Hi, I'd like us to build a toenail-care robot: a small arm on a tabletop station that grinds the nails of diabetic patients while the foot lies on a rest. A nick on such a foot can become an ulcer, and clinics lack the staff for routine nail care. We'd make two a year for trials. The first run on our pedicure practice foot (left, 210 mm long), strapped down. The arm has to reach all five nails and lean the burr 15° off upright in any direction.

It takes standard nail burrs (ISO 1797, 2.35 mm shank) at 12,000 rpm and carries 0.2 kg at the tip. It should press with about 2 N. The toe must never feel more than 4 N from any side, even if the software hangs or the patient jerks. Patient and operator each need a stop, a pulled plug or broken wire must stop it too, and without power the arm mustn't drop. The rest carries 150 N of leg. Sessions last 15 minutes, one after another, and nail dust gets everywhere. Power comes from the external medical 24 V, 120 W supply we stock. The station has to stand on a 750 by 450 mm trolley top and stay under 10 kg, so one person can lift it.

Please keep parts and outside work near $5,000 a robot. We have the usual development workshop: mills, lathes, printers, a saw, a welding bench and an electronics bench. Local firms do sheet metal, castings, mouldings, gears, springs, powder printing, coating and circuit boards.

The designer's answer:

**What the toe and the trolley ask for**

A burr is round, so it needs three axes for its place and two for its direction: five in all. The nails lie about 150 to 190 mm from the base axis and about 140 to 150 mm above the table. The force limit is the hard part. A stiff arm that overruns by a millimetre or two would pass 4 N before any motor notices, so the limit has to sit in the tool, not in the software.

The shoulder is sized for the load of the arm stretched level, somewhat more than its stop allows. With estimated masses that is (1.6 × 0.06 + 0.4 × 0.114 + 0.35 × 0.20 + 0.22 × 0.235) × 9.81 = 2.6 N m, and 0.2 kg at 312 mm adds 0.6, so 3.2 N m.

**A row on one channel**

Footrest, arm and control box stand in a row along a folded steel channel, 518 × 165 × 17 mm and 3 mm thick. A flat steel plate under everything, 657 × 300 × 3 mm, would weigh 4.6 kg against the channel's 2.3 and take the station from 8 kg to 10.3. The box stands across the row. Turned lengthwise, its 300 mm would make the row 815 mm long, too much for the trolley.

The arm comes from the toe end and leaves the foot open. An elastic cord straps the foot down.

**One joint used three times**

Base, shoulder and elbow share a hollow aluminium axle, a 6805 and a 6804 bearing 18.5 mm apart, and a keyed hub under one nut. The nut clamps through metal only, so no print creeps in the stack. The arm tips the base joint with about 4 N m, which is 4 / 0.0185 = 216 N on each bearing, little for these sizes. The 14 mm bore takes the cables.

- **Base:** a 0.45 N m stepper at half its current and a 6:1 belt, rated 0.8 N m. A side force of 2.6 N at 190 mm needs 0.5.
- **Shoulder:** a stepper with brake and 13.73:1 gearbox, then a 4:1 belt, 54.9:1 in all. It is rated 4.5 N m against 3.2. At the 6 N m peak the belt pulls 6 / 0.0382 = 157 N. A torsion spring takes part of the arm's weight.
- **Elbow:** the same motor with a 3:1 belt, rated 2.5 N m against about 1.0.

Both geared motors sit on the upper arm, so the elbow carries neither. Jack screws set all three belts from outside the closed housings.

**Roll and tilt near the patient**

Roll uses a steel worm and bronze wheel, module 0.8, 25:1. The lead angle of 4.6° makes it self-locking only while friction stays above 0.08 × cos 20° = 0.075, which grease may undercut. It is rated 0.9 N m; 2.6 N at 84 mm asks for 0.22.

For tilt, a bare pancake motor is tempting. Its 0.17 N m is less than the 0.22 from the burr plus 0.06 from the head. A 100:1 strain wave gear gives 0.9 N m in 15.7 mm of length. The head hangs between two fork arms, with the drive on one side and a 6802 bearing and the cable on the other.

**A burr that gives way**

Burr motor, spindle and bearings ride in an acetal quill with 8 mm of sprung travel. The spring is 0.28 N/mm with 1 mm preload, and the moving parts weigh about 0.85 N. At 3 mm the toe feels 0.28 × 4 + 0.85 = 2.0 N; at the stop, 3.4 N.

A plain bore 43 mm long would be the simple guide. With 2.6 N across the tip its two ends would carry 13.6 N between them, and at a friction of 0.2 that is 2.7 N, more than the spring. So the quill runs on a miniature ball guide.

The guide stands on an aluminium beam with a 4 × 4 mm neck and a strain gauge on each face, which reads the force across the burr. A light switch trips at 3.5 mm of travel, and two comparators trip at 2.6 N across.

**A stop that needs no software**

Two relays in series feed all drives and hold themselves through the operator's button, the patient's button and a transistor driven by the switch and comparators. Any opened link drops them, cuts the drives and closes the brakes. The start button only empties a capacitor into the coils, so a stuck one starts nothing.

**Making two a year for the money**

No mould or die pays at this volume, so housings are filament prints in PETG. Their bearing seats are bored and dowel holes reamed afterwards, because a print's own holes are not round enough. The deck that carries the base motor, the fork and the drive cheek are ASA, for the motors' heat. The arm case is PA12 powder for the same reason, and the large pulleys are PA12 for true teeth.

Channel, footrest, box tray and box lid are sheet metal from outside. Axles, hubs, worm, quill and spindle are turned. Plates that carry gear torque or gauges are cut from aluminium.

Motors, gearboxes, belts, bearings, ball guide, load cell, collet and buttons are bought.

**Cables through the middle**

Each axis has one cable and the tool another, all in braided sleeves. A rubber grip holds them where they enter the drum. Five go up through the base axle and the bend into the arm, and two reach the fork through the roll shaft. The tool head plugs itself in as it slides down between its cheeks.

**Putting it together and keeping it running**

1. Press the nuts into the channel, then fit the box and drum.
2. Build the turntable on its deck and lower it into the drum.
3. Close the upper arm at its back stop, so that the cover's pin comes down behind the spring's leg, and slide it on the shoulder axle.
4. Join fork, roll shaft and bearing block, lower them into the elbow, then screw in the worm.
5. Fit the elbow and set its belt, as was done at base and shoulder before it. Then add the cable ducts and footrest.

For service, the head lifts off after four screws. The collet comes out with its burr while a pin locks the spindle.

**Check against the brief**

The model that follows still lacks the changes asked for here; all of them hold up its release.

- **All five nails, 15° lean:** met by geometry. The elbow bends between about 36° and 102° of its 110°, and the shoulder leans to about 55° of its 60°. Clearance to the foot at every lean is to be tested. At 90° the arm would hang down to about 105 mm and could strike the footrest, whose top is at 128. So the shoulder's stop slot ends at 63°, where the lowest part that can get over the footrest, the elbow's motor, is still about 140 mm up. With the base turned more than about 50° to the big toe's side, that motor could still come down on the toes. There the controller stops the shoulder sooner; in case it hangs, the base's stop slot must be shortened on that side, by an angle to be worked out.
- **0.2 kg at the tip:** met; 3.2 N m against 4.5 at the shoulder.
- **ISO 1797 burrs, 12,000 rpm:** met by rating; the collet is for 2.35 mm shanks, and the motor drives the spindle directly at 12,000 rpm. Even 2 N round the drawn burr's 1.65 mm radius takes only 0.0033 of its 0.005 N m. The drag of felt and seals must be shown to fit in the rest.
- **About 2 N:** met at 3 mm with the tool near upright. The trip is only 0.5 mm further, so false stops are to be tested.
- **4 N along the burr:** missed if the toe jerks far. The arm should stand about 3.3 mm after the trip, which is to be tested. The quill has 4.5 mm left, so a toe that jumps more than 1.2 mm further meets the solid stop. The quill needs more travel, by a jump to be measured, on a spring so soft that its end force, the quill's weight and the inertia of its 0.85 / 9.81 = 0.087 kg in that jump stay within 3.4 N together.
- **4 N across the burr:** missed. The beam gives only 0.2 to 0.3 mm at its trip force, and on the diagonal it trips at 3.7 N. Sideways strokes near the foot must be slow, and only the controller sees to that. A push along the burr adds to the diagonal: √(3.7² + 2.1²) = 4.3 N before anything trips. The burr needs a sprung pivot that trips and gives way sideways below √(4² − 3.4²) = 2.1 N, inertia included, over a travel to be worked out from the toe's jump and the unbraked base's overrun.
- **4 N from fork and head:** missed if the controller hangs. The elbow's peak of 3.8 N m can press them on a toe with 3.8 / 0.121 = 31 N at the fork's end, 121 mm out. Both need a soft skin that opens the stop loop and gives way below 4 N for as far as the arm overruns.
- **Stops and broken wires:** met by the circuit for both buttons and the wires of the stop loop; to be proved on each robot. Missed for the leads of motors, encoders, home switches and load cell, which are outside the loop, so a break there does not drop the relays. A monitor on the board must open the loop when any of them breaks.
- **No drop without power:** met at shoulder and elbow; not shown at the roll, where the greased worm's friction must be measured and, if too low, a brake added; to be tested at the tilt, which has only its gear's friction, an estimated 0.3 N m against 0.06 + 0.2 × 9.81 × 0.084 = 0.22 with the payload. If it slips there, its motor needs a brake. The brakes hold 0.15 × 54.9 = 8.2 N m and 0.15 × 41.2 = 6.2 N m. They sit ahead of the belts, so a snapped belt is not caught. Shoulder and elbow each need a second belt that holds alone, in a wider arm.
- **150 N on the rest:** not shown. With the load spread along the foot the top sheet bears about 100 MPa, but its DX51D has no guaranteed yield strength. It must be a grade that has one, such as S250GD with 250 MPa, and the stress with all of the load on the heel must be worked out, then tested.
- **15-minute sessions:** to be tested. At its full 1.5 A the base motor might reach about 73 °C, with an outer face hot to touch. So it runs at 0.75 A, which leaves 0.8 N m against 0.5, and a quarter of the heat. The roll motor runs at 0.9 A of its 1 A on a PETG plate, which softens near 80 °C. Its temperature must be worked out; if it comes close, the plate must be ASA.
- **Nail dust:** a felt ring in the nose, and radial ball bearings ordered sealed; to be tested. The 0.5 mm gap round the quill leads up to the ball guide, and so do the open slots in the guide beam at the head's back. A limp bellows must close the gap, and a limp skin the slots. The control box's fan and vents need filters.
- **24 V, 120 W:** met; the estimated draw is at most 35 W.
- **Trolley:** met; 659 × 402 mm with screw heads, buttons, plug and the start of the patient's lead. The arm can swing past the edge.
- **Under 10 kg:** met at an estimated 8 kg.
- **$5,000:** not costed; parts and outside work must be priced before release. Prints without tooling, one shared joint and flat or folded sheet serve it.

design.py (build123d, millimetres) builds the pieces and their assembly, and ends with product, the parts list, where each made piece names the folder of its shop programs. Its other words: bodies: what moves as one, the first standing still; joins: how the copies of a body hold; joints: a tree, each at 0 in the pose drawn; holds_by: the pair that keeps a setting, or hand, or load; stops: copies that meet at the end of a range; couples: gears, screws, belts and cables; springs: their two ends; cables: drawn only; order: each copy with the way it comes from, and how far; show: about six seconds of the product at work; beside: lies by the product; carries: the load of its use; yearly: how many are made in a year; spec: the ratings, loads, sizes and flows of such a product; drives: what moves each axis; tools: tool points with their payload; unit: two parts of one bought reducer or screw. Part 1 of 4:

FILE: design.py
"""Five-axis toenail-care robot: printed arm, footrest and control box on one steel channel."""
import math
from functools import cache

from build123d import *


# ---------------------------------------------------------------- axes and pose
BASE_YAW, ARM_LEAN, FORE_DROP, TOOL_LEAN = 10, 12, 17, 7.7
SHOULDER_Z, ARM_FACE, ARM_LENGTH = 156.5, 52, 114
ROLL_Y, FORK_LENGTH, TIP = -4, 121, 84

# ---------------------------------------------------------------- fits
PRESS = 0.08  # interference of a bearing in a bored plastic seat; a lip or shoulder takes its thrust
SNUG = 0.04  # interference where screws, a pin or barbs do the holding
KEY_GRIP = 0.02  # a keyseat is P9
SLIP = 0.3  # play of a printed seat
DOWEL_GRIP, DOWEL_PLAY, DOWEL_ROOM = 0.02, 0.02, 0.8  # a dowel is tight in one reamed hole and free in the other; both run on past it
DOWEL_TRAVEL = 0.3  # of two dowels far apart, one stands in a slot that points at the other, with this much room each way
CLEAR = {1.6: 1.8, 2: 2.4, 2.5: 2.9, 3: 3.4, 4: 4.5, 5: 5.5}
INSERT_LENGTH, INSERT_HOLE = 4, 5.5
SINK_D, SMALL_SINK_D = 6.8, 4.5  # ISO 10642 M3 and M2
NUT_M3 = (5.5, 3, 2.4)  # ISO 4032
WASHERS = {3: (7, 3.2, 0.5), 5: (10, 5.3, 1)}  # ISO 7089
BEARINGS = {"6805": (25, 37, 7), "6804": (20, 32, 7), "6802": (15, 24, 5), "685": (5, 11, 5)}
NEMA, NEMA_CORNER, NEMA_HOLES, NEMA_PILOT, NEMA_SHAFT, NEMA_TAPPED = 42.3, 3.5, 31, 22, 5, 4.5  # NEMA 17 face
GEARBOX_D, GEARBOX_PCD, GEARBOX_LENGTH, GEARBOX_SHAFT, GEARBOX_TAPPED = 36, 28, 35, 6, 6
TENSION = 1.5  # a belt motor slides this far each way
SENSOR_D, SENSOR_LENGTH = 4, 8

# ---------------------------------------------------------------- channel and footrest
EDGE_BREAK = 0.3  # on the cut edges of channel, footrest and box lid, which hands and the patient's foot meet
CHANNEL_X, CHANNEL_HALF, CHANNEL_H, CHANNEL_T, CHANNEL_R = (-310, 208), 82.5, 17, 3, 3
REST_X, REST_H, REST_T, REST_R, REST_CORNER = (-449, -143), 126.5, 1.2, 2, 10
REST_HALF = CHANNEL_HALF + REST_T
RIB_X, RIB_W, RIB_H, RIB_Z = (-338, -188), 13, 1, (3, 113)
REST_SCREW_X, LOW_ROW, HIGH_ROW = (-300, -155), 6.5, 70
CORD_X, CORD_D = -221, 5
REST_HOLES = [*[(x, LOW_ROW, CLEAR[4]) for x in (*REST_SCREW_X, -237, RIB_X[1])], (-266, HIGH_ROW, CLEAR[4]), (RIB_X[1], HIGH_ROW, CLEAR[4]), (CORD_X, HIGH_ROW, 6.5)]
NOTCH_W, NOTCH_Y = 20, 74  # the channel's flanges clear the footrest's rib
LEATHER_T, LEATHER_NEAR, LEATHER_FAR = 1.5, ((REST_X[0], 66), (-338, 73), (CORD_X, 78), (REST_X[1], 79)), 86
LEATHER_DENT = 0.25
FOOT_AT, FOOT_YAW, PAD, PAD_T, PAD_X = (-345, 10, REST_H + LEATHER_T), -6, (20, 24), 3, (24, 54)
ANKLE_AT, ANKLE_TILT, ANKLE_CAP = (29.5, 1.5, 78), 5, (64.5, 62, 21)
FOOT_ROWS = [  # instep x, z; sole x, z; inner and outer side; fullness
    (59.5, 88, 0, 88, -28, 28, 2), (60, 78, 0, 75, -28, 29, 2), (62.5, 71, -1, 57, -28, 29, 2), (65, 67, -8.5, 31, -29, 30, 2.2),
    (67.5, 64, -3, 9, -30, 31, 2.4), (71, 61.5, 20, 1.5, -31, 32, 2.6), (78, 58, 54, 2.5, -31, 34, 2.6), (91, 51, 84, 4, -32, 37, 2.5),
    (112, 40.5, 110, 2.5, -37, 40, 2.5), (133, 28.8, 133, 0.4, -42, 43, 2.7), (149, 22, 149, 0, -44, 42, 3), (161, 17.5, 161, 2, -38, 34, 3), (168, 13, 168, 5, -30, 22, 2.5)]
FOOT_FALL = (90, 140, 0.005)  # between these x the instep begins to fall toward the outer side, by so much of its height a mm
TOES = [((140, -28), (200, -24), 28, 22.5), ((148, -5), (194, -1), 17, 18), ((144, 10), (186, 14.5), 15.5, 16.5), ((138, 22), (175, 27.5), 14.5, 15), ((130, 32), (163, 38), 14, 14)]  # root, tip, width, height

# ---------------------------------------------------------------- the joint that base, shoulder and elbow share; z runs into the housing
LIP, NEAR_Z, FAR_Z, STACK = 1.5, 8.5, 20, 28.5
FLANGE_D, FLANGE_Z, FLANGE_PCD, PILOT_D, PILOT_LENGTH = 50, (-6, -1), 38, 20, 2
AXLE_BORE, AXLE_END, AXLE_STEP = 14, 35.5, 5.8
AXLE_RELIEF = (18.6, 26, 28)  # diameter, from, to; M20 x 1 beyond it
AXLE_KEY, AXLE_KEYWAY = (3, 9, 19, 8.2), 11.4  # DIN 6885: width, from, to, radius of its seat; radius of the hub's keyway
HUB_BORE, HUB_SPIGOT, HUB_FLANGE, HUB_SLEEVE, HUB_PCD, HUB_FIRST = 20.02, (24.98, 6), (41, 8.9, 12.5), 25.7, 33, 70
SPACER_T, SPACER_D, SPACER_BORE = 2, 23.5, 20.1
NUT_Z = FAR_Z + BEARINGS["6804"][2] + SPACER_T
BELTS = {"GT2": (2, 0.254, 0.8), "3GT": (3, 0.381, 1.26)}  # pitch, pitch line over the tips, back
BELT_TOOTH = {"GT2": (0.75, 0.555, 0.4, 0.15), "3GT": (1.14, 0.85, 0.61, 0.25)}  # height, nose radius, offset of a flank's centre, root radius
GROOVE_PLAY = 0.08  # all round the belt's tooth
BELT_Z, BELT_W = 9.3, 9
BASE_TEETH, SHOULDER_TEETH, ELBOW_TEETH, SMALL_TEETH = 120, 80, 60, 20
PULLEY_BACK, PULLEY_RECESS, PULLEY_SCREW = 19.5, 44, 3.5
SMALL_PULLEYS = {"GT2": (16, 7.5, 11, 1.5), "3GT": (14, 7, 12, 0)}  # hub's diameter and length, width of the teeth, flange
MAGNET_R, MAGNET_HOLE, SENSOR_R = 17.5, 4.1, 19.5
BASE_SWING, LEAN_RANGE, ELBOW_SWING, ROLL_SWING, TILT_SWING = 90, (-30, 60), 110, 90, 60  # leaning further, the upper arm and its motors would strike the footrest
LUG_R, LUG_HALF, LUG_H, STOP_PAD_R, OVERRUN = (23, 26.7), 10, 3, 29, 3  # a lug on each pulley meets the ends of a slot this many degrees past the range
COIL_WIRE, COIL_R, COIL_PITCH, COIL_TURNS, COIL_Z, COIL_BEND, COIL_LEG, COIL_PRELOAD = 2.2, 24, 2.6, 3, 8.5, 3.5, 6, 55
COIL_PIN, COIL_ROOM = (28.6, -COIL_BEND + COIL_WIRE / 2 + 1.5), 35
COIL_CATCH_R = 30.8  # the cover's pin passes inside the catch

# ---------------------------------------------------------------- base
DRUM_R, DRUM_WALL, DRUM_FLOOR, DRUM_TOP, DECK_TOP, RING_STEP, RING_TOP, LID_TOP = 62, 3, 4, 73, 77, 82, 92, 97
DRUM_PCD, LID_SCREW_R, LID_SCREW_FIRST, NOSE_R = 105, 56, 34, 11.5
BASE_CENTRES, DECK_TAB = 55.6, (-77.5, 23)  # 270 mm belt
DUCT_HALF, DUCT_TOP, DUCT_END, TUNNEL_D, TUNNEL_Z = 35, 71, 65.8, 22, 42
GRIP_T, GRIP_LEDGE, GRIP_SQUEEZE, GRIP_R = 3, 2, 0.6, 6.2
JACK_LUG, JACK_Z = (2, 8.5), 68  # the screw that sets and holds the belt's tension: its lug, measured from the motor, and its height
SLIDE_SCREW = (4, 2.5, 7, 1.8)  # shoulder and head of the motor's two inner screws
COLLAR_SEAM_R, RING_NOTCH = 28.5, (-18, -7, 2.5)  # the notch: from y, to y, depth
BASE_DOWEL_R, BASE_DOWEL_WAY, BASE_DOWEL_Z = 50, 57, (71, 95)
HARNESS = {"tilt": (3.5, 30), "shoulder": (4.4, 90), "tool": (3, 150), "roll": (3.5, 210), "base": (4, 270), "elbow": (4.4, 330)}  # a cable's diameter and its place in the grip
BEND_D, BEND_R = 51, ARM_FACE + FLANGE_Z[0]
BEND_FOOT = LID_TOP - FLANGE_Z[0]

# ---------------------------------------------------------------- upper arm
ARM_R, COVER_T, ARM_WALL, ARM_SCREW_IN, WINDOW_D = (55, 45), 7, 3, 4, 17
COVER_HOLE, COVER_SINK = 3.1, 5.1  # ISO 273 coarse for M2.5, and as much room round the head
SHOULDER_CENTRES, SHOULDER_WAY = 51.9, 40.6  # 270 mm belt
ELBOW_CENTRES, ELBOW_WAY = 42.1, 226  # 213 mm belt
MOUNT_T, MOUNT_EAR, MOUNT_EAR_R, MOUNT_WAY, MOUNT_SLOT = 3, 26, 6.5, 43, 19.5
MOUNT_JACK, MOUNT_LUG, MOUNT_NUT = (2.5, 2), (2.5, 12.5), 7  # a jack screw's offset and height; its lug and the back of its nut, measured from the mount
ARM_DUCT_R, ARM_DUCT_HALF, ARM_DUCT_H, ARM_DUCT_WALL = 21, 11.5, 20.5, 2  # its height keeps its screws' tips clear of the elbow pulley's lug

# ---------------------------------------------------------------- elbow
ELBOW_PLAN = [(-22, -26), (20, -17.4), (28.5, 3), (28.5, BEND_R), (-22, BEND_R)]
MOTOR_PLATE_PLAN = [ELBOW_PLAN[0], (34.5, -14.5), (37.5, 0), *ELBOW_PLAN[3:]]
ELBOW_FRONT, ELBOW_HALF, ELBOW_WALL, ELBOW_THICK, PLATE_T = ELBOW_PLAN[0][0], 21.5, 2.5, 38, 4
PLATE_SCREWS, SIDE_SCREW, PLATE_SINK = [(-16, -12.5), (-17, 41.5), (23.5, 41.5)], (-17, 17.5), 1.6
FLOOR_SCREWS, FLOOR_BOSS_H = [(-3.4, 6), (23.5, 17.5)], 9  # one on each side of the worm's foot, into block and shell
PLATE_DOWELS, PLATE_DOWEL_IN, PLATE_DOWEL_OUT = [(-5, -2), (-17.5, 28)], 5.6, 2.4  # they set the worm's two ends in line and in mesh
MODULE, WHEEL_TEETH, WORM_D, WHEEL_X, WHEEL_W, BACKLASH = 0.8, 25, 10, 12, 7, 0.05
LEAD = math.pi * MODULE
LEAD_ANGLE = math.degrees(math.atan(MODULE / WORM_D))
WORM_Y, ROLL_MOTOR_TURN = ROLL_Y + (WORM_D + MODULE * WHEEL_TEETH) / 2, 16
WORM_HALF, WORM_HUB, WORM_NECK, WORM_FOOT, WORM_SCREW_Z, WORM_BORE_END = 7, (12, 11, 19), 7.8, -18.5, 15, 8
THRUST_D, THRUST_T, WORM_SHIM = 12, 4, 0.5  # the shim is picked at assembly to leave no end play
GUARD_R, GUARD_HALF, GUARD_TOP = (6.4, 7.8), 128, 7.5  # keeps the cables off the worm
ROLL_BEARING_X, ROLL_FLANGE, ROLL_PCD, ROLL_BORE, ROLL_SEAT, THIN_NUT = (-21, -4), (35, -26.5, -23), 26, 8, 12, (14, 12, 3)
WHEEL_HUB_D, WHEEL_FROM, ROLL_MAGNET_R, ROLL_PIN_R = 17.5, 1, 14.5, 15.5
ROLL_KEY, ROLL_KEYWAY, ROLL_RELIEF = (2, 3, 11, 4.8), 7, (10.6, 13, 15)  # DIN 6885; M12 x 1 beyond the relief

# ---------------------------------------------------------------- fork
FORK_W, FORK_H, FORK_EDGE, FORK_Y, FORK_BASE_X, FORK_CORNER = 20, 10.5, 8, 36, -38, 16
FORK_INNER, KNUCKLE_R, PIVOT_LIP = FORK_Y - FORK_W / 2, 15, 1
FORK_END = -FORK_LENGTH + NEMA / 2 + 0.15
PIVOT_PLAY, PIVOT_END_PLAY, TILT_SOCKET, PLUG_ROOM = 0.2, 0.4, (13.5, 4.5, -5.5), 17
FORK_SCREWS = [(-41, 0), (-62, 34), (-91, 34), (-62, -34), (-FORK_LENGTH + 16, -34), (-FORK_LENGTH - 8, -37 - PIVOT_END_PLAY)]
WAY_W, WAY_X, WAY_Y, FORK_SEAM = 5, -39, 40.5, 0.4
GEAR_D, GEAR_LENGTH, GEAR_SPIGOT, GEAR_FLANGE, GEAR_FLANGE_PCD = 20.5, 15.7, (17, 2), (22, 29, 3), 25  # strain wave gearhead of size 5; its flange: square, across corners, thick
GEAR_OUTPUT, GEAR_PCD, GEAR_TAPPED, GEAR_BORE, GEAR_HUB, GEAR_SCREW_Z = 13, 9.8, 3.5, 3, 6, -1
GEAR_PLATE_D, GEAR_PLATE_T, GEAR_PLATE_EAR, PILOT_RECESS = 30, 5, 5, 2.2
SKIRT_D, SKIRT_LENGTH, SKIRT_RIDGES = 28, 10.2, (4.6, 6.6, 8.6)

# ---------------------------------------------------------------- tool head
HEAD_X, HEAD_Y, HEAD_Z, BARREL_D, BARREL_TOP, CAP_T, LUG = (-17, 20), (-19.5, 17.5), (7, 50), 35, 69, 3, 13
CHEEK_HALF, CHEEK_T, CHEEK_OUT, CHEEK_FRONT, CHEEK_SCREW, CLAMP_SCREW_Y, CLAMP_SCREW_Z = 12.5, 3.5, 25.2, -14, (8.7, 52), 21.4, (16, 44)
CHEEK_IN, CHEEK_REAR, CHEEK_LOW, HEAD_SEAM_Z = 14.5, 13.5, 8, 14
CHEEK_PLATE_T, CHEEK_PLATE_SCREWS = HEAD_Y[1] - CHEEK_IN, [(-3, 18), (-3, 38)]
EAR_FACE = HEAD_Y[1] + GEAR_LENGTH
TILT_FACE = EAR_FACE + GEAR_PLATE_T
NOSE_D, NOSE_END, QUILL_D, QUILL_STEP, QUILL_TOP, QUILL_GAP = 21, -25.5, 25, 14, 49.5, 0.5
QUILL_TRAVEL, TRIP_TRAVEL = 8, 3.5  # to the stop, and to where the switch cuts the drives
RAIL_X, RAIL_Z, RAIL_W, RAIL_H, RAIL_PITCH, RAIL_SINK = 12, (12, 52), 7, 4.8, 15, 2.3  # MGN7
CARRIAGE_Z, CARRIAGE_W, CARRIAGE_GAP, CARRIAGE_HOLES = (20, 50.8), 17, 1.5, (12, 13)  # MGN7H
BEAM_T, BEAM_LEG, BEAM_FOOT, BEAM_SCREW_Z = 4, (11.5, 18.5), 3, (14, 46)
NECK_W, NECK_Z, NECK_R, GAUGE = 4, (11, 19.5), 1.5, (3.6, 5, 0.2)  # 135 microstrain a newton across the burr
SPINDLE_BEARING_Z, JOURNAL_D = (-24, -4), 4.98
TOOL_MOTOR_Z, TOOL_MOTOR_D, TOOL_MOTOR_LENGTH, TOOL_MOTOR_TABS = 19, 16, 26, 5.5
TOOL_MOTOR_PILOT, TOOL_MOTOR_PCD, TOOL_MOTOR_TAPPED = 6, 10, 2.5  # two M1.6 in its face
COLLAR_D, COLLAR_Z, COLLAR_EDGE, COLLAR_SINK, COLLAR_PIN = 15.9, 15, 0.4, (3.2, 1.8), (2.05, 6.5)  # the pin's hole: diameter, and depth from the quill's outside
SPINDLE_STEPS, SPINDLE_TOP, BURR_D, BURR_LENGTH = ((7, -33), (5.5, -38.5), (4.8, -58)), 6.5, 2.35, 44.5  # ISO 1797 shank
COLLET_HEAD, COLLET_END, COLLET_AF = (-64, -58.4), -73, 4
COLLET_D, COLLET_PITCH, COLLET_THREAD, COLLET_MOUTH, SPINDLE_BORE, LOCK_D, LOCK_Z = 3.5, 0.35, (-51.5, -47), 4.1, 2.5, 2, -28.5
COUPLING_D, COUPLING_Z, COUPLING_STEP, COUPLING_SCREW_Z = 9.5, (1, 13), SPINDLE_TOP + 0.5, (4, 10.3)
FELT_D, FELT_BORE, FELT_T, QUILL_KEY = 11.5, 6.6, 1, 2.5  # the felt is squeezed by a sixth
SPRING_WIRE, SPRING_D, SPRING_COILS, SPRING_FITTED, SPRING_FREE = 0.4, 6, 4.5, 13, 14
BRIDGE_T, BRIDGE_SPAN, BRIDGE_R, BRIDGE_WAY, BRIDGE_FLOOR, CELL_D, CELL_H, CELL_TAPPED = 1.6, 20.4, (4.7, 2.3), 45, 1.3, 13, 8, 3.6
PLUNGER_PIN, PLUNGER_COLLAR, PLUNGER_STUD = (4.8, 3), 1, 3
VANE_R, VANE_LENGTH, VANE_SUNK = 10.2, 12, 4  # a 2 mm pin on the quill, which breaks the switch's beam
TRIP_SWITCH, TRIP_GAP, TRIP_REACH, TRIP_CARRIER = (6.4, 5.4, 4.2), 3, 4.2, (9, 1.2, 7)  # its fork, the gap, the beam's distance from the carrier, the carrier
HEAD_SOCKET, HEAD_SOCKET_Z, HEAD_PLUG, HEAD_PLUG_Z, PLUG_EARS = (10, 5.6, 7), 11, (8, 3, 10), 14, (12, 6.4, 8.4)  # the ears: across, from, to
CELL_Z = BARREL_TOP - CELL_H
SPRING_Z, TRIP_Z = CELL_Z - PLUNGER_COLLAR - SPRING_FITTED, QUILL_TOP - VANE_SUNK + VANE_LENGTH + TRIP_TRAVEL

# ---------------------------------------------------------------- control box
BOX_X, BOX_HALF, BOX_TOP, BOX_T, BOX_R, PANEL_T, BOX_LID_R = (66, 208), 150, 72, 1.5, 1.5, 3, 8
BOX_MID, BOX_INNER, BOX_FLOOR = sum(BOX_X) / 2, BOX_HALF - PANEL_T, CHANNEL_H + BOX_T
POST, POST_SCREW, POST_SCREW_Z, POST_LID = 15, 10, 23.5, (9.5, 4.5)
BOX_BOLTS = [(x, y) for x in (BOX_X[0] + 12, BOX_X[1] - 12) for y in (-60, 60)]
FAN, FAN_T, FAN_HOLES, FAN_OPENING, FAN_AT, FAN_SEAT = 30, 10, 24, 28, (112, 52), 3
BOARD, BOARD_T, BOARD_AT, STANDOFF = (106, 170), 1.6, (BOX_MID, 5), 8
BOARD_HOLES = [(x, y) for x in (-48, 48) for y in (-80, 0, 80)]
BOARD_Z = CHANNEL_H + STANDOFF
AXIS_PLUGS, TOOL_PLUG = [(-8, y) for y in (-58, -29, 0, 29, 58)], (-32, -42)
POWER_PLUG, STOP_PLUG, START_PLUG, PATIENT_PLUG, FAN_PLUG, MODULE_AT = (30, 78), (35, -79), (22, -79), (14, 79), (-25, -78), (-30, 59)
STOP_X, START_X, BUTTON_Z, STOP_HOLE, START_HOLE = 170, 143, 46, 22.3, 12.2  # 22 and 12 mm panel holes
PENDANT_AT, PENDANT_D = (165, 228), 32
REAR_Z, USB_X, PATIENT_X, JACK_X, SWITCH_X, VENT_X = 36, 107, 135, 155, 178, range(92, 185, 7)

# ---------------------------------------------------------------- frames
X, Y, Z = Vector(1, 0, 0), Vector(0, 1, 0), Vector(0, 0, 1)
WORLD = Location()
TURRET = Rot(0, 0, BASE_YAW)
BASE_STACK = Location(Plane((0, 0, LID_TOP), X, -Z))
BASE_AXLE = TURRET * BASE_STACK
SHOULDER_AXLE = TURRET * Location(Plane((0, ARM_FACE, SHOULDER_Z), Z, Y))
ARM = SHOULDER_AXLE * Rot(0, 0, -ARM_LEAN)
ELBOW_STACK = ARM * Pos(ARM_LENGTH, 0, 0)
ELBOW = TURRET * Pos(-ARM_LENGTH * math.sin(math.radians(ARM_LEAN)), 0, SHOULDER_Z + ARM_LENGTH * math.cos(math.radians(ARM_LEAN))) * Rot(0, -FORE_DROP, 0)
ELBOW_AXLE = ELBOW * Location(Plane((0, ARM_FACE, 0), X, Y))
FORK = ELBOW * Pos(0, ROLL_Y, 0)
ALONG_ROLL = Location(Plane((0, 0, 0), Y, X))
TOOL = FORK * Pos(-FORK_LENGTH, 0, 0) * Rot(0, FORE_DROP + TOOL_LEAN, 0)
FOOT = Pos(FOOT_AT) * Rot(0, 0, FOOT_YAW)
ANKLE = Pos(ANKLE_AT) * Rot(ANKLE_TILT, 0, 0)
CENTRE = [(0, 0)]
ON_BASE = (Align.CENTER, Align.CENTER, Align.MIN)


# ---------------------------------------------------------------- features
def polar(r, angle, about=(0, 0)):
    return about[0] + r * math.cos(math.radians(angle)), about[1] + r * math.sin(math.radians(angle))


def ring_of(pcd, first=45, count=4, about=(0, 0)):
    return [polar(pcd / 2, first + k * 360 / count, about) for k in range(count)]


def square_of(side, about=(0, 0), turn=0):
    return ring_of(side * math.sqrt(2), 45 + turn, 4, about)


def centred(width):
    return -width / 2, width / 2


def site(point, out):
    """A place on a face, with z pointing out of it."""
    return Location(Plane(point, z_dir=out))


def sites(points, z, out=Z):
    return [site((x, y, z), out) for x, y in points]


def disc(d, z0, z1, at=CENTRE, mode=Mode.ADD):
    with Locations(*[(x, y, z0) for x, y in at]):
        Cylinder(d / 2, z1 - z0, align=ON_BASE, mode=mode)


def bore(d, z0, z1, at=CENTRE):
    disc(d, z0, z1, at, Mode.SUBTRACT)


def block(xs, ys, zs, mode=Mode.ADD):
    with Locations((min(xs), min(ys), min(zs))):
        Box(*[abs(b - a) for a, b in (xs, ys, zs)], align=Align.MIN, mode=mode)


def pocket(xs, ys, zs):
    block(xs, ys, zs, Mode.SUBTRACT)


def boss(places, d, height):
    with Locations(*places):
        Cylinder(d / 2, height, align=ON_BASE)


def holes(places, d, depth, above=0):
    with Locations(*[p * Pos(0, 0, -depth) for p in places]):
        Cylinder(d / 2, depth + above, align=ON_BASE, mode=Mode.SUBTRACT)


def lead_in(places, d, size=0.5):
    with Locations(*[p * Pos(0, 0, -size) for p in places]):
        Cone(d / 2, d / 2 + size, size, align=ON_BASE, mode=Mode.SUBTRACT)


def seat(places, d, depth):
    holes(places, d, depth)
    lead_in(places, d)


def sunk_holes(places, depth, d=3, across=SINK_D):
    holes(places, CLEAR[d], depth)
    lead_in(places, CLEAR[d], (across - CLEAR[d]) / 2)


def insert_holes(places, d=3):
    holes(places, d + 1, INSERT_HOLE)


def slots(points, way, d, z0, z1, travel=TENSION):
    with BuildSketch(Plane.XY.offset(z0)) as plan:
        with Locations(*points):
            SlotCenterToCenter(2 * travel, d, rotation=way)
    extrude(plan.sketch, z1 - z0, mode=Mode.SUBTRACT)


def slab(plan, z0, z1, mode=Mode.ADD):
    extrude(plan.moved(Pos(0, 0, z0)), z1 - z0, dir=Z, mode=mode)


def outline(points, rounds=(), plane=Plane.XY):
    """A polygon; rounds gives (corner, radius)."""
    with BuildSketch(plane) as plan:
        with BuildLine():
            Polyline(*points, close=True)
        make_face()
        for corner, radius in rounds:
            fillet(plan.vertices().sort_by_distance((*points[corner], 0))[0], radius)
    return plan.sketch


def turned(profile, mode=Mode.ADD):
    revolve(outline(profile, plane=Plane.XZ), Axis.Z, mode=mode)


def pear(r0, r1, length, way=0):
    """Two circles, length apart, and their tangents."""
    angle, far = math.degrees(math.acos((r0 - r1) / length)), polar(length, way)
    a, b, c, d = polar(r0, way + angle), polar(r0, way - angle), polar(r1, way - angle, far), polar(r1, way + angle, far)
    with BuildSketch() as plan:
        with BuildLine():
            ThreePointArc(a, polar(r0, way + 180), b)
            Line(b, c)
            ThreePointArc(c, polar(r1, way, far), d)
            Line(d, a)
        make_face()
    return plan.sketch


def arc_plan(radii, middle, half, about=(0, 0)):
    """A stretch of a ring, half degrees to each side of middle."""
    inner, outer = [[polar(r, middle + s * half, about) for s in (-1, 0, 1)] for r in radii]
    with BuildSketch() as plan:
        with BuildLine():
            ThreePointArc(*inner)
            Line(inner[2], outer[2])
            ThreePointArc(*outer[::-1])
            Line(outer[0], inner[0])
        make_face()
    return plan.sketch


def key_bar(width, start, end, floor, mode=Mode.ADD):
    """A parallel key with round ends, or its seat, on +x."""
    with BuildSketch(Plane.YZ.offset(floor)) as plan:
        with Locations((0, (start + end) / 2)):
            SlotCenterToCenter(end - start - width, width - (KEY_GRIP if mode == Mode.SUBTRACT else 0), rotation=90)
    extrude(plan.sketch, width, mode=mode)


def folded(half, edge, web, t, r, x):
    """Section at x of a sheet U whose web's outside lies at z = web and whose legs end at z = edge."""
    inner = web + math.copysign(t, edge - web)
    points = [(-half, edge), (-half, web), (half, web), (half, edge), (half - t, edge), (half - t, inner), (t - half, inner), (t - half, edge)]
    return outline(points, [(1, r + t), (2, r + t), (5, r), (6, r)], Plane.YZ.offset(x))


def cut_edges(sheet, t):
    """Both rims round a sheet U that stands on its legs: all edges but the lines of its bends and those across its thickness."""
    bend_lines = [e for e in sheet.edges().filter_by(Axis.X) if e.center().Z > t]
    return [e for e in sheet.edges() if e not in bend_lines and not math.isclose(e.length, t, abs_tol=0.01)]


def bearing_seat(face, size, depth):
    """Seat of a ball bearing, with a lip that bears on the outer ring only."""
    _, outside, width = BEARINGS[size]
    seat([face], outside - PRESS, width)
    holes([face], outside - 4, depth)


# ---------------------------------------------------------------- channel, footrest, foot
DRUM_BOLTS = ring_of(DRUM_PCD)
CLINCH_HOLE = {4: 5.4, 5: 6.4}
REST_SCREWS = [site((x, s * REST_HALF, LOW_ROW), s * Y) for s in (-1, 1) for x in REST_SCREW_X]


def make_base_channel():
    with BuildPart() as channel:
        extrude(folded(CHANNEL_HALF, 0, CHANNEL_H, CHANNEL_T, CHANNEL_R, CHANNEL_X[0]), CHANNEL_X[1] - CHANNEL_X[0], dir=X)
        chamfer(cut_edges(channel, CHANNEL_T), EDGE_BREAK)
        for s in (-1, 1):
            pocket((RIB_X[1] - NOTCH_W / 2, RIB_X[1] + NOTCH_W / 2), (s * NOTCH_Y, s * REST_HALF), (0, CHANNEL_H))
        bore(CLINCH_HOLE[5], 0, CHANNEL_H, DRUM_BOLTS)
        bore(CLINCH_HOLE[4], 0, CHANNEL_H, BOX_BOLTS)
        holes(REST_SCREWS, 4, REST_T + CHANNEL_T + 1)  # tapped M4
    return channel.part


def make_footrest():
    with BuildPart() as rest:
        extrude(folded(REST_HALF, 0, REST_H, REST_T, REST_R, REST_X[0]), REST_X[1] - REST_X[0], dir=X)
        side = outline([(REST_X[0], 0), (REST_X[1], 0), (REST_X[1], REST_H + 1), (REST_X[0], REST_H + 1)], [(0, REST_CORNER), (1, REST_CORNER)], Plane.XZ)
        extrude(side, REST_HALF + 1, both=True, mode=Mode.INTERSECT)
        chamfer(cut_edges(rest, REST_T), EDGE_BREAK)
        for s in (-1, 1):
            for x in RIB_X:  # sunk ribs; they stop short of the edge and the bend
                for y, mode in ((CHANNEL_HALF, Mode.ADD), (REST_HALF, Mode.SUBTRACT)):
                    with BuildSketch(Plane((x, s * y, sum(RIB_Z) / 2), X, -s * Y)):
                        Rectangle(RIB_W + 2 * RIB_H, RIB_Z[1] - RIB_Z[0] + 2 * RIB_H)
                    extrude(amount=RIB_H, taper=45, mode=mode)
        for x, z, d in REST_HOLES:
            holes([site((x, -REST_HALF, z), -Y)], d, 2 * REST_HALF)
            face = REST_HALF - (RIB_H if x in RIB_X else 0)
            lead_in([site((x, s * face, z), s * Y) for s in (-1, 1)], d, EDGE_BREAK)
    return rest.part


def make_leather_cover():
    half, top = REST_HALF + LEATHER_T, REST_H + LEATHER_T
    with BuildPart() as cover:
        extrude(folded(half, LEATHER_NEAR[0][1] - 1, top, LEATHER_T, REST_R + REST_T, REST_X[0]), REST_X[1] - REST_X[0], dir=X)
        extrude(outline([*LEATHER_NEAR, (REST_X[1], 0), (REST_X[0], 0)], plane=Plane.XZ), half + 1, dir=-Y, mode=Mode.SUBTRACT)
        pocket(REST_X, (0, half + 1), (0, LEATHER_FAR))
        for s in (-1, 1):
            for x in RIB_X:
                pocket((x - RIB_W / 2, x + RIB_W / 2), (s * (half - LEATHER_DENT), s * half), RIB_Z)
    return cover.part


def make_heel_pad():
    with BuildPart() as pad:
        with BuildSketch():
            RectangleRounded(*PAD, 3)
        extrude(amount=PAD_T)
    return pad.part


def oval(centre, across, along, fullness):
    """Points round a section between an ellipse (fullness 2) and a rectangle, from its underside."""
    turns = [2 * math.pi * k / 20 for k in range(21)]
    reach = [(abs(math.sin(t)) ** fullness + abs(math.cos(t)) ** fullness) ** (-1 / fullness) for t in turns]
    return [centre + (across * math.sin(t) - along * math.cos(t)) * r for t, r in zip(turns, reach)]


def skinned(sections):
    """A smooth solid through sections that may fan round a bend."""
    skin = Face.make_surface_from_array_of_points(sections, tol=0.1, min_deg=3, max_deg=3)
    rims = [e for e in skin.edges() if (e @ 0 - e @ 1).length < 1e-3]
    return Solid(Shell([skin, *[Face(Wire(e)) for e in rims]])).fix()


def foot_section(xa, za, xb, zb, y0, y1, fullness):
    start, end, most = FOOT_FALL
    fall = most * min(max((xa - start) / (end - start), 0), 1)
    points = oval(Vector((xa + xb) / 2, (y0 + y1) / 2, (za + zb) / 2), Y * (y1 - y0) / 2, Vector(xa - xb, 0, za - zb) / 2, fullness)
    return [Vector(p.X, p.Y, p.Z * (1 - fall * p.Y)) for p in points]


def make_practice_foot():
    with BuildPart() as foot:
        add(skinned([foot_section(*row) for row in FOOT_ROWS]))
        for root, tip, w, h in TOES:
            a, b = Vector(*root, h / 2 + 1.5), Vector(*tip, h / 2 + 0.3)
            along, length = (b - a).normalized(), (b - a).length
            side = Z.cross(along).normalized()
            rows = [(0, 0.7), (0.15 * length, 0.9), (0.32 * length, 0.98), (0.5 * length, 0.94), (length - 0.8 * h, 0.98), (length - 0.45 * h, 0.93), (length - 0.2 * h, 0.75), (length - 0.06 * h, 0.47), (length, 0.16)]
            add(skinned([oval(a + along * s, side * w * f / 2, Z * h * f / 2, 2.3) for s, f in rows]))
            with BuildSketch(Plane(b - along * 0.45 * h + Z * 0.15 * h, along, Z)):  # nail
                RectangleRounded(0.66 * h, 0.56 * w, 0.2 * h)
            extrude(amount=0.3 * h)
        pocket((-20, 72), (-40, 40), (-5, PAD_T))
    return foot.part


def make_ankle_cap():
    length, width, height = ANKLE_CAP
    with BuildPart() as cap:
        with BuildSketch():
            Ellipse(length / 2, width / 2)
        extrude(amount=height)
        fillet(cap.edges().filter_by(GeomType.ELLIPSE).sort_by(Axis.Z)[-1], 2)
        with BuildSketch():
            Ellipse(length / 2 - 1.2, width / 2 - 1.2)
        extrude(amount=height - 2, mode=Mode.SUBTRACT)
    return cap.part


# ---------------------------------------------------------------- the shared joint
AXLE_OUTSIDE = [(PILOT_D / 2 - 0.6, FLANGE_Z[0] - PILOT_LENGTH), (PILOT_D / 2 - 0.1, FLANGE_Z[0] - PILOT_LENGTH + 0.5), (PILOT_D / 2 - 0.1, FLANGE_Z[0]), (FLANGE_D / 2 - 0.3, FLANGE_Z[0]), (FLANGE_D / 2, FLANGE_Z[0] + 0.3),
                (FLANGE_D / 2, FLANGE_Z[1] - 0.3), (FLANGE_D / 2 - 0.3, FLANGE_Z[1]), (14.25, FLANGE_Z[1]), (14.25, LIP), (12.5, LIP), (12.5, AXLE_STEP - 0.5), (12, AXLE_STEP),
                (10, AXLE_STEP), (10, AXLE_END - 0.8), (9.2, AXLE_END)]
AXLE_SCREWS = sites(ring_of(FLANGE_PCD), FLANGE_Z[1])
AXLE_INSERTS = sites(ring_of(FLANGE_PCD), FLANGE_Z[0])
HUB_OUTSIDE = [(HUB_SPIGOT[0] / 2 - 0.5, HUB_SPIGOT[1]), (HUB_SPIGOT[0] / 2, HUB_SPIGOT[1] + 0.5), (HUB_SPIGOT[0] / 2, NEAR_Z), (14.25, NEAR_Z), (14.25, HUB_FLANGE[1]), (HUB_FLANGE[0] / 2, HUB_FLANGE[1]),
               (HUB_FLANGE[0] / 2, HUB_FLANGE[2]), (HUB_SLEEVE / 2, HUB_FLANGE[2]), (HUB_SLEEVE / 2, FAR_Z - 1), (SPACER_D / 2, FAR_Z)]
HUB_SCREWS, HUB_INSERTS = [sites(ring_of(HUB_PCD, HUB_FIRST, 3), z, -Z) for z in HUB_FLANGE[1:]]
BASE_HOME, SHOULDER_HOME, ELBOW_HOME = -BASE_SWING, -LEAN_RANGE[0], ELBOW_SWING  # each magnet meets its switch at one end of the range, so home always lies the same way


def tip_r(kind, teeth):
    pitch, line, *_ = BELTS[kind]
    return teeth * pitch / 2 / math.pi - line


def toothed(kind, teeth):
    """Each groove is the belt's tooth with GROOVE_PLAY round it: a round floor, flanks that open outward, and rounded lips."""
    height, nose, offset, lip = BELT_TOOTH[kind]
    tip, step = tip_r(kind, teeth), 360 / teeth
    floor_at, flank_at, floor_r = Vector(tip - height + nose, 0), Vector(tip, -offset), nose + GROOVE_PLAY
    flank_r = floor_r + (floor_at - flank_at).length
    swing = math.acos((flank_at.length ** 2 + (tip - lip) ** 2 - (flank_r + lip) ** 2) / (2 * flank_at.length * (tip - lip)))
    out = flank_at.normalized().rotate(Axis.Z, math.degrees(swing))
    low, high = [flank_at + (centre - flank_at).normalized() * flank_r for centre in (floor_at, out * (tip - lip))]
    with BuildLine() as tooth:
        RadiusArc(floor_at - X * floor_r, low, floor_r)
        RadiusArc(low, high, flank_r)
        RadiusArc(high, out * tip, -lip)
        mirror(about=Plane.XZ)
        RadiusArc(out * tip, Vector(out.X, -out.Y).rotate(Axis.Z, step) * tip, -tip)
    with BuildSketch() as plan:
        make_face([edge.rotate(Axis.Z, k * step) for k in range(teeth) for edge in tooth.edges()])
    return plan.sketch


def stop_slot(middle, swing, about=(0, 0)):
    return arc_plan((LUG_R[0] - SLIP, LUG_R[1] + SLIP), middle, swing + OVERRUN + LUG_HALF, about)


def make_joint_axle():
    first = AXLE_OUTSIDE[0][1]
    with BuildPart() as axle:
        turned([(AXLE_BORE / 2, first), *AXLE_OUTSIDE, (AXLE_BORE / 2, AXLE_END)])
        lead_in([site((0, 0, first), -Z), site((0, 0, AXLE_END), Z)], AXLE_BORE, 0.8)
        d, z0, z1 = AXLE_RELIEF
        turned([(d / 2, z0), (11, z0), (11, z1), (d / 2, z1)], Mode.SUBTRACT)
        key_bar(*AXLE_KEY, Mode.SUBTRACT)
        sunk_holes(AXLE_SCREWS, FLANGE_Z[1] - FLANGE_Z[0])
    return axle.part


def washer(outside, inside, thickness):
    with BuildPart() as ring:
        disc(outside, 0, thickness)
        bore(inside, 0, thickness)
    return ring.part


def make_axle_spacer():
    return washer(SPACER_D, SPACER_BORE, SPACER_T)


def make_pulley_hub():
    """Keyed to the axle and clamped between the inner rings; its spigot centres it in the 6805 before the axle goes in."""
    first = HUB_SPIGOT[1]
    with BuildPart() as hub:
        turned([(HUB_BORE / 2, first), *HUB_OUTSIDE, (HUB_BORE / 2, FAR_Z)])
        lead_in([site((0, 0, first), -Z)], HUB_BORE)
        pocket((0, AXLE_KEYWAY), (-AXLE_KEY[0] / 2, AXLE_KEY[0] / 2), (first, FAR_Z))
        holes(HUB_SCREWS, CLEAR[3], HUB_FLANGE[2] - HUB_FLANGE[1])
        lead_in([s * Pos(0, 0, HUB_FLANGE[1] - NEAR_Z) for s in HUB_SCREWS], CLEAR[3], (SINK_D - CLEAR[3]) / 2 + HUB_FLANGE[1] - NEAR_Z)
    return hub.part


def joint_pulley(kind, teeth, home, lug=0, sprung=False):
    near, rim = BELT_Z - 0.2, 2 * tip_r(kind, teeth) + 3
    with BuildPart() as pulley:
        slab(toothed(kind, teeth), near, PULLEY_BACK - 1)
        disc(rim, PULLEY_BACK - 1, PULLEY_BACK)
        if not SMALL_PULLEYS[kind][3]:  # one pulley of each pair guides the belt on both sides
            disc(rim, near - 1, near)
        bore(PULLEY_RECESS, near - 1, HUB_FLANGE[2])
        if sprung:  # room, arbor and lug for the shoulder spring
            turned([(HUB_FLANGE[0] / 2, near - 1), (COIL_ROOM, near - 1), (COIL_ROOM, PULLEY_BACK - 2), (HUB_FLANGE[0] / 2, PULLEY_BACK - 2)], Mode.SUBTRACT)
            block((COIL_PIN[0], COIL_ROOM + 0.5), (-4, COIL_BEND - COIL_WIRE / 2), (13, PULLEY_BACK - 1))
            with Locations(Rot(0, 0, ARM_LEAN - LEAN_RANGE[0])):  # the free leg waits on this catch until the cover's pin picks it up, at the start of the range
                block((COIL_CATCH_R, COIL_ROOM + 0.5), (COIL_WIRE / 2 - COIL_BEND, 2), (COIL_Z - COIL_WIRE / 2, PULLEY_BACK - 1))
        slab(arc_plan(LUG_R, lug, LUG_HALF), PULLEY_BACK, FAR_Z + LUG_H - 0.4)
        seat([site((0, 0, HUB_FLANGE[2]), -Z)], HUB_SLEEVE + SLIP, PULLEY_BACK - HUB_FLANGE[2])
        insert_holes(HUB_INSERTS)
        bore(MAGNET_HOLE, PULLEY_BACK - 2, PULLEY_BACK, [polar(MAGNET_R, home)])
    return pulley.part


def make_base_pulley():
    return joint_pulley("GT2", BASE_TEETH, BASE_HOME)


def make_large_pulley():
    return joint_pulley("3GT", SHOULDER_TEETH, SHOULDER_HOME, -sum(LEAN_RANGE) / 2, True)


def make_elbow_pulley():
    return joint_pulley("3GT", ELBOW_TEETH, ELBOW_HOME)


def motor_pulley(kind, shaft):
    """The hub begins at z = 0 and has its set screw on +x."""
    d, hub, width, flange = SMALL_PULLEYS[kind]
    with BuildPart() as pulley:
        disc(d, 0, hub)
        slab(toothed(kind, SMALL_TEETH), hub, hub + width)
        if flange:
            disc(d, hub + width, hub + width + flange)
        bore(shaft, 0, hub + width + flange)
        holes([site((d / 2, 0, PULLEY_SCREW), X)], 3, d / 2)
    return pulley.part


def belt(kind, teeth, centres):
    # the belt's back, without its teeth
    large, small, back = tip_r(kind, teeth), tip_r(kind, SMALL_TEETH), BELTS[kind][2]
    with BuildPart() as loop:
        slab(pear(large + back, small + back, centres), BELT_Z, BELT_Z + BELT_W)
        slab(pear(large + 0.01, small + 0.01, centres), BELT_Z, BELT_Z + BELT_W, Mode.SUBTRACT)
    return loop.part


COIL_TIPS = [(COIL_R + COIL_BEND + COIL_LEG, -COIL_BEND, COIL_Z), (COIL_R + COIL_BEND + COIL_LEG, COIL_BEND, COIL_Z + COIL_TURNS * COIL_PITCH)]


def make_shoulder_spring():
    with BuildPart() as spring:
        with BuildLine() as path:
            coil = Helix(COIL_PITCH, COIL_TURNS * COIL_PITCH, COIL_R, center=(0, 0, COIL_Z))
            for end, way in ((0, -1), (1, 1)):
                out = (coil % end) * way
                knee = coil @ end + (out + X) * COIL_BEND
                TangentArc(coil @ end, knee, tangent=out)
                Line(knee, knee + X * COIL_LEG)
        wire = path.wire()
        with BuildSketch(Plane(wire @ 0, z_dir=wire % 0)):
            Circle(COIL_WIRE / 2)
        sweep(path=wire)
    return spring.part


# ---------------------------------------------------------------- base
BASE_MOTOR = (-BASE_CENTRES, 0)
BASE_MOTOR_SCREWS = square_of(NEMA_HOLES, BASE_MOTOR)
GRIP = Location(Plane((DUCT_END - GRIP_T, 0, TUNNEL_Z), Y, X))
BASE_DOWELS = ring_of(2 * BASE_DOWEL_R, BASE_DOWEL_WAY, 2)
BASE_SLIDE_SCREWS, BASE_LOCK_SCREWS = BASE_MOTOR_SCREWS[::3], BASE_MOTOR_SCREWS[1:3]  # the pair under the lid only guides; the pair outside it locks
BASE_JACK = Location(Plane((*square_of(NEMA - NEMA_CORNER, BASE_MOTOR)[0], JACK_Z), Z, X + Y))  # on the motor's far inner corner, pointing at a hole in the drum's far side
JACK_INSERT = BASE_JACK * site((0, 0, JACK_LUG[0]), -Z)
LID_RING = ring_of(2 * LID_SCREW_R, LID_SCREW_FIRST, 8)
LID_SCREWS, SIGHT_HOLE = LID_RING[:3] + LID_RING[4:], polar(51, LID_SCREW_FIRST + 135)


def tunnel_plan(grow=0):
    """Gabled, so that it prints without support."""
    r = TUNNEL_D / 2 + grow
    eaves = r * math.tan(math.pi / 8)
    return outline([(-r, -r), (r, -r), (r, eaves), (0, r + eaves), (-r, eaves)])


def make_cable_grip():
    """Strain relief: its recess squeezes it shut on the cables."""
    with BuildPart() as grip:
        slab(tunnel_plan(GRIP_LEDGE + GRIP_SQUEEZE), 0, GRIP_T)
        for d, angle in HARNESS.values():
            bore(d, 0, GRIP_T, [polar(GRIP_R, angle)])
    return grip.part


def make_drum():
    floor = CHANNEL_H + DRUM_FLOOR
    with BuildPart() as drum:
        disc(2 * DRUM_R, CHANNEL_H, DRUM_TOP)
        block((0, DUCT_END), (-DUCT_HALF, DUCT_HALF), (CHANNEL_H, DUCT_TOP))
        bore(2 * (DRUM_R - DRUM_WALL), floor, DRUM_TOP)
        bore(70, CHANNEL_H, floor)
        disc(9, floor, DRUM_TOP, LID_SCREWS)
        pocket((-DRUM_R - 1, -40), (-NEMA / 2 - 1.5, NEMA / 2 + 1.5), (floor + 3, DRUM_TOP))
        extrude(tunnel_plan().moved(GRIP), 13, dir=-X, mode=Mode.SUBTRACT)
        extrude(tunnel_plan(GRIP_LEDGE).moved(GRIP), GRIP_T, dir=X, mode=Mode.SUBTRACT)
        bore(CLEAR[5], CHANNEL_H, floor, DRUM_BOLTS)
        insert_holes(sites(LID_SCREWS, DRUM_TOP))
        holes([BASE_JACK], 6.2, 0, 2 * DRUM_R)  # way in for the belt's jack screw and its driver
    return drum.part

def make_deck():
    x, y = DECK_TAB
    touch = math.degrees(math.atan2(y, x) - math.acos(DRUM_R / math.hypot(x, y)))
    with BuildPart() as deck:
        disc(2 * DRUM_R, DRUM_TOP, DECK_TOP)
        slab(outline([polar(DRUM_R, touch), (x, y), (x, -y), polar(DRUM_R, -touch)], [(1, 2), (2, 2)]), DRUM_TOP, DECK_TOP)
        disc(2 * STOP_PAD_R, LID_TOP - STACK, DRUM_TOP)
        disc(10, LID_TOP - STACK, DRUM_TOP, BASE_DOWELS)
        with Locations(BASE_JACK):
            block((-4.4, DRUM_TOP - JACK_Z), (-6, 6), JACK_LUG)
        for a in range(BASE_DOWEL_WAY, 360, 90):  # ribs, whose ends centre it in the drum
            with Locations(Rot(0, 0, a)):
                block((22, DRUM_R - DRUM_WALL - SLIP), (-1.5, 1.5), (LID_TOP - STACK, DRUM_TOP))
        bearing_seat(site((0, 0, DECK_TOP), Z), "6804", STACK - FAR_Z)
        slots([BASE_MOTOR], 0, NEMA_PILOT + SLIP, DRUM_TOP, DECK_TOP)
        slots(BASE_LOCK_SCREWS, 0, CLEAR[3], DRUM_TOP, DECK_TOP)
        slots(BASE_LOCK_SCREWS, 0, WASHERS[3][0] + 0.4, DECK_TOP - 1.8, DECK_TOP)
        slots(BASE_SLIDE_SCREWS, 0, SLIDE_SCREW[0] + SLIP, DRUM_TOP, DECK_TOP)
        slots(BASE_SLIDE_SCREWS, 0, SLIDE_SCREW[2] + 0.6, DRUM_TOP + SLIDE_SCREW[1] - 0.1, DECK_TOP)
        holes([JACK_INSERT], 4, INSERT_HOLE, JACK_LUG[0])
        holes([JACK_INSERT], CLEAR[3], JACK_LUG[1] - JACK_LUG[0])
        slab(stop_slot(0, BASE_SWING), DECK_TOP - LUG_H, DECK_TOP, Mode.SUBTRACT)
        seat(sites(BASE_DOWELS, DECK_TOP), 4 - DOWEL_GRIP, DECK_TOP - BASE_DOWEL_Z[0] + DOWEL_ROOM)
        bore(CLEAR[3], DRUM_TOP, DECK_TOP, LID_SCREWS)
        bore(SENSOR_D + 0.1, LID_TOP - STACK, DECK_TOP, [(SENSOR_R, 0)])
    return deck.part


def make_belt_ring():
    with BuildPart() as ring:
        slab(pear(DRUM_R, NOSE_R + 0.5, BASE_CENTRES, 180), DECK_TOP, RING_STEP)
        slab(pear(DRUM_R - 0.5, NOSE_R, BASE_CENTRES, 180), RING_STEP, RING_TOP)
        slab(pear(DRUM_R - DRUM_WALL, NOSE_R - 1.7, BASE_CENTRES, 180), DECK_TOP, RING_TOP, Mode.SUBTRACT)
        disc(9, DECK_TOP, RING_TOP, LID_SCREWS)
        bore(CLEAR[3], DECK_TOP, RING_TOP, LID_SCREWS)
        pocket((DECK_TAB[0], -BASE_CENTRES), RING_NOTCH[:2], (RING_TOP - RING_NOTCH[2], RING_TOP))  # to lift the lid off its dowels
    return ring.part


def make_base_lid():
    with BuildPart() as lid:
        slab(pear(DRUM_R, NOSE_R, BASE_CENTRES, 180), RING_TOP, LID_TOP)
        chamfer(lid.edges().group_by(Axis.Z)[-1], 0.5)
        disc(45, LID_TOP - NEAR_Z, RING_TOP)
        disc(9, LID_TOP - NEAR_Z, RING_TOP, BASE_DOWELS)
        for a in (12, 102, 282):  # tongues that centre it in the ring
            with Locations(Rot(0, 0, a)):
                block((52, DRUM_R - DRUM_WALL - SLIP), (-3, 3), (RING_TOP - 2, RING_TOP))
        bearing_seat(site((0, 0, LID_TOP - NEAR_Z), -Z), "6805", NEAR_Z)
        seat(sites(BASE_DOWELS, LID_TOP - NEAR_Z, -Z), 4 + DOWEL_PLAY, BASE_DOWEL_Z[1] + DOWEL_ROOM - LID_TOP + NEAR_Z)
        slots([BASE_MOTOR], 0, SMALL_PULLEYS["GT2"][0] + 1, RING_TOP, LID_TOP - 1.2)
        bore(CLEAR[3], RING_TOP, LID_TOP, [*LID_SCREWS, SIGHT_HOLE])
        bore(6.2, LID_TOP - 3, LID_TOP, [*LID_SCREWS, SIGHT_HOLE])
        with Locations(Rot(0, 0, 282)):  # zero mark
            pocket((37, DRUM_R), (-0.5, 0.5), (LID_TOP - 1, LID_TOP))
            pocket((DRUM_R - 0.8, DRUM_R), (-0.5, 0.5), (RING_TOP, LID_TOP))
        turned([(COLLAR_SEAM_R - 0.5, LID_TOP), (COLLAR_SEAM_R, LID_TOP - 0.5), (COLLAR_SEAM_R + 0.5, LID_TOP)], Mode.SUBTRACT)  # seam round the collar
    return lid.part


BEND = TURRET * Location(Plane((0, 0, 0), Y, X))  # x toward the arm, y up, parted at z = 0
BEND_CENTRE = (BEND_R, SHOULDER_Z - BEND_R)
BEND_DOWELS = [polar(BEND_R + r, 135, BEND_CENTRE) for r in (-18, 18)]
BEND_ENDS = [BEND.inverse() * BASE_AXLE, BEND.inverse() * SHOULDER_AXLE]


@cache
def bend_half():
    with BuildPart() as half:
        with BuildLine() as path:
            Line((0, BEND_FOOT), (0, BEND_CENTRE[1]))
            CenterArc(BEND_CENTRE, BEND_R, 180, -90)
        with BuildSketch(Plane.XZ.offset(-BEND_FOOT)):
            Circle(BEND_D / 2)
            Circle(PILOT_D / 2, mode=Mode.SUBTRACT)
            split(bisect_by=Plane.XZ, keep=Keep.BOTTOM)
        sweep(path=path.wire())
        lead_in([end * Pos(0, 0, FLANGE_Z[0]) for end in BEND_ENDS], PILOT_D - 1, 1)
        insert_holes([end * s for end in BEND_ENDS for s in AXLE_INSERTS])
        bore(4.2, 0, 8.5, BEND_DOWELS)
    return half.part


def make_bend_rear():
    return bend_half()


def make_bend_front():
    with BuildPart() as half:
        add(mirror(bend_half(), Plane.XY, mode=Mode.PRIVATE))
    return half.part


# ---------------------------------------------------------------- upper arm; x from shoulder to elbow, z = 0 the near face
ARM_AXES = [(0, 0), (ARM_LENGTH, 0)]
ARM_MOTORS = [(polar(SHOULDER_CENTRES, SHOULDER_WAY), SHOULDER_WAY), (polar(ELBOW_CENTRES, ELBOW_WAY, ARM_AXES[1]), ELBOW_WAY)]
MOUNT_EARS, MOUNT_SCREWS = ring_of(2 * MOUNT_EAR, 0, 2), sites(ring_of(GEARBOX_PCD), 0, -Z)
ARM_MOUNT_SCREWS = [(x + dx, y + dy) for (x, y), _ in ARM_MOTORS for dx, dy in MOUNT_EARS]
ARM_SCREWS = [polar(r - ARM_SCREW_IN, first + 36 * k, at) for r, first, at in zip(ARM_R, (90, -90), ARM_AXES) for k in range(6)]
ARM_DOWELS, ARM_DOWEL_HALF = [(ARM_SCREW_IN - ARM_R[0], 0), (ARM_LENGTH + ARM_R[1] - ARM_SCREW_IN, 0)], 5  # their holes and the case's slot are cut with the bearing seats
ARM_SENSORS = [(SENSOR_R, 0), (ARM_LENGTH - SENSOR_R, 0)]
ARM_DUCT_SCREWS = [polar(ARM_DUCT_R + 2.5, way + turn, at) for at, turn in zip(ARM_AXES, (0, 180)) for way in (-110, 110)]
ARM_PIN = polar(math.hypot(*COIL_PIN), math.degrees(math.atan2(COIL_PIN[1], COIL_PIN[0])) + ARM_LEAN)
MOUNT_END = MOUNT_EAR + MOUNT_EAR_R
ARM_JACKS = [Pos(*at, STACK) * Rot(0, 0, turn) * Location(Plane((-MOUNT_END, *MOUNT_JACK), Z, -X)) for (at, _), turn in zip(ARM_MOTORS, (0, 180))]  # on the end of each mount toward which its belt pulls


def arm_plan(inset=0):
    return pear(ARM_R[0] - inset, ARM_R[1] - inset, ARM_LENGTH)


def make_motor_mount():
    """Carries a geared motor; a jack screw on its square end drives it along its slots, which sets and holds the belt from outside the closed arm."""
    with BuildPart() as mount:
        with BuildSketch():
            RectangleRounded(2 * MOUNT_END, 2 * MOUNT_EAR_R, 1.5)
            for way in (0, 180):
                add(pear(GEARBOX_D / 2, MOUNT_EAR_R - 0.5, MOUNT_EAR, way))
        extrude(amount=MOUNT_T)
        bore(NEMA_PILOT + SLIP, 0, MOUNT_T)
        slots(MOUNT_EARS, MOUNT_WAY, CLEAR[3], 0, MOUNT_T)
        sunk_holes(MOUNT_SCREWS, MOUNT_T)
    return mount.part


def make_arm_case():
    with BuildPart() as case:
        slab(arm_plan(), COVER_T, STACK)
        chamfer(case.edges().group_by(Axis.Z)[-1], 2)
        slab(arm_plan(ARM_WALL), COVER_T, STACK - 3.5, Mode.SUBTRACT)
        with BuildSketch() as pads:
            with Locations(*ARM_AXES):
                Circle(STOP_PAD_R)
            with Locations(*[at for at, _ in ARM_MOTORS]):
                SlotCenterToCenter(2 * MOUNT_EAR - 12, MOUNT_SLOT + 7)
            for at, ways in zip(ARM_AXES, ((0, 108, 180, 252, 315), (0, 72, 135, 288))):
                for way in ways:
                    with Locations(at):
                        Rectangle(95, 3, rotation=way, align=(Align.MIN, Align.CENTER))
            add(arm_plan(ARM_WALL - 0.5), mode=Mode.INTERSECT)
        slab(pads.sketch, FAR_Z, STACK - 3)
        disc(7.4, COVER_T, STACK - 3, ARM_SCREWS + ARM_DOWELS)
        for at in ARM_AXES:
            bearing_seat(site((*at, FAR_Z), -Z), "6804", STACK - FAR_Z)
        for slot in (stop_slot(0, (LEAN_RANGE[1] - LEAN_RANGE[0]) / 2), stop_slot(180, ELBOW_SWING, ARM_AXES[1])):
            slab(slot, FAR_Z, FAR_Z + LUG_H, Mode.SUBTRACT)
        seat(sites(ARM_DOWELS[:1], COVER_T, -Z), 3 + DOWEL_PLAY, ARM_DOWEL_HALF + DOWEL_ROOM)
        slots(ARM_DOWELS[1:], 0, 3 + DOWEL_PLAY, COVER_T, COVER_T + ARM_DOWEL_HALF + DOWEL_ROOM, DOWEL_TRAVEL)  # the shoulder's dowel places the cover, the elbow's only clocks it
        chamfer(case.edges().group_by(Axis.Z)[0].sort_by_distance((*ARM_DOWELS[1], COVER_T))[:4], 0.5)
        slots([at for at, _ in ARM_MOTORS], MOUNT_WAY, MOUNT_SLOT, FAR_Z, STACK)
        insert_holes(sites(ARM_MOUNT_SCREWS, STACK))
        bore(SENSOR_D + 0.1, FAR_Z, STACK, ARM_SENSORS)
        insert_holes(sites(ARM_SCREWS, COVER_T, -Z), 2.5)
        bore(4, FAR_Z, STACK, ARM_DUCT_SCREWS)
        flats, _, thick = NUT_M3
        with Locations(*ARM_JACKS):  # lugs for the belts' jack screws, each with a slot for its nut
            block((-MOUNT_JACK[1], 4.5), (-5, 5), MOUNT_LUG)
            pocket((-3.3, 4.5), ((-flats - SLIP) / 2, (flats + SLIP) / 2), (MOUNT_NUT - thick - SLIP, MOUNT_NUT))
        holes(ARM_JACKS, CLEAR[3], 0, MOUNT_LUG[1])
    return case.part
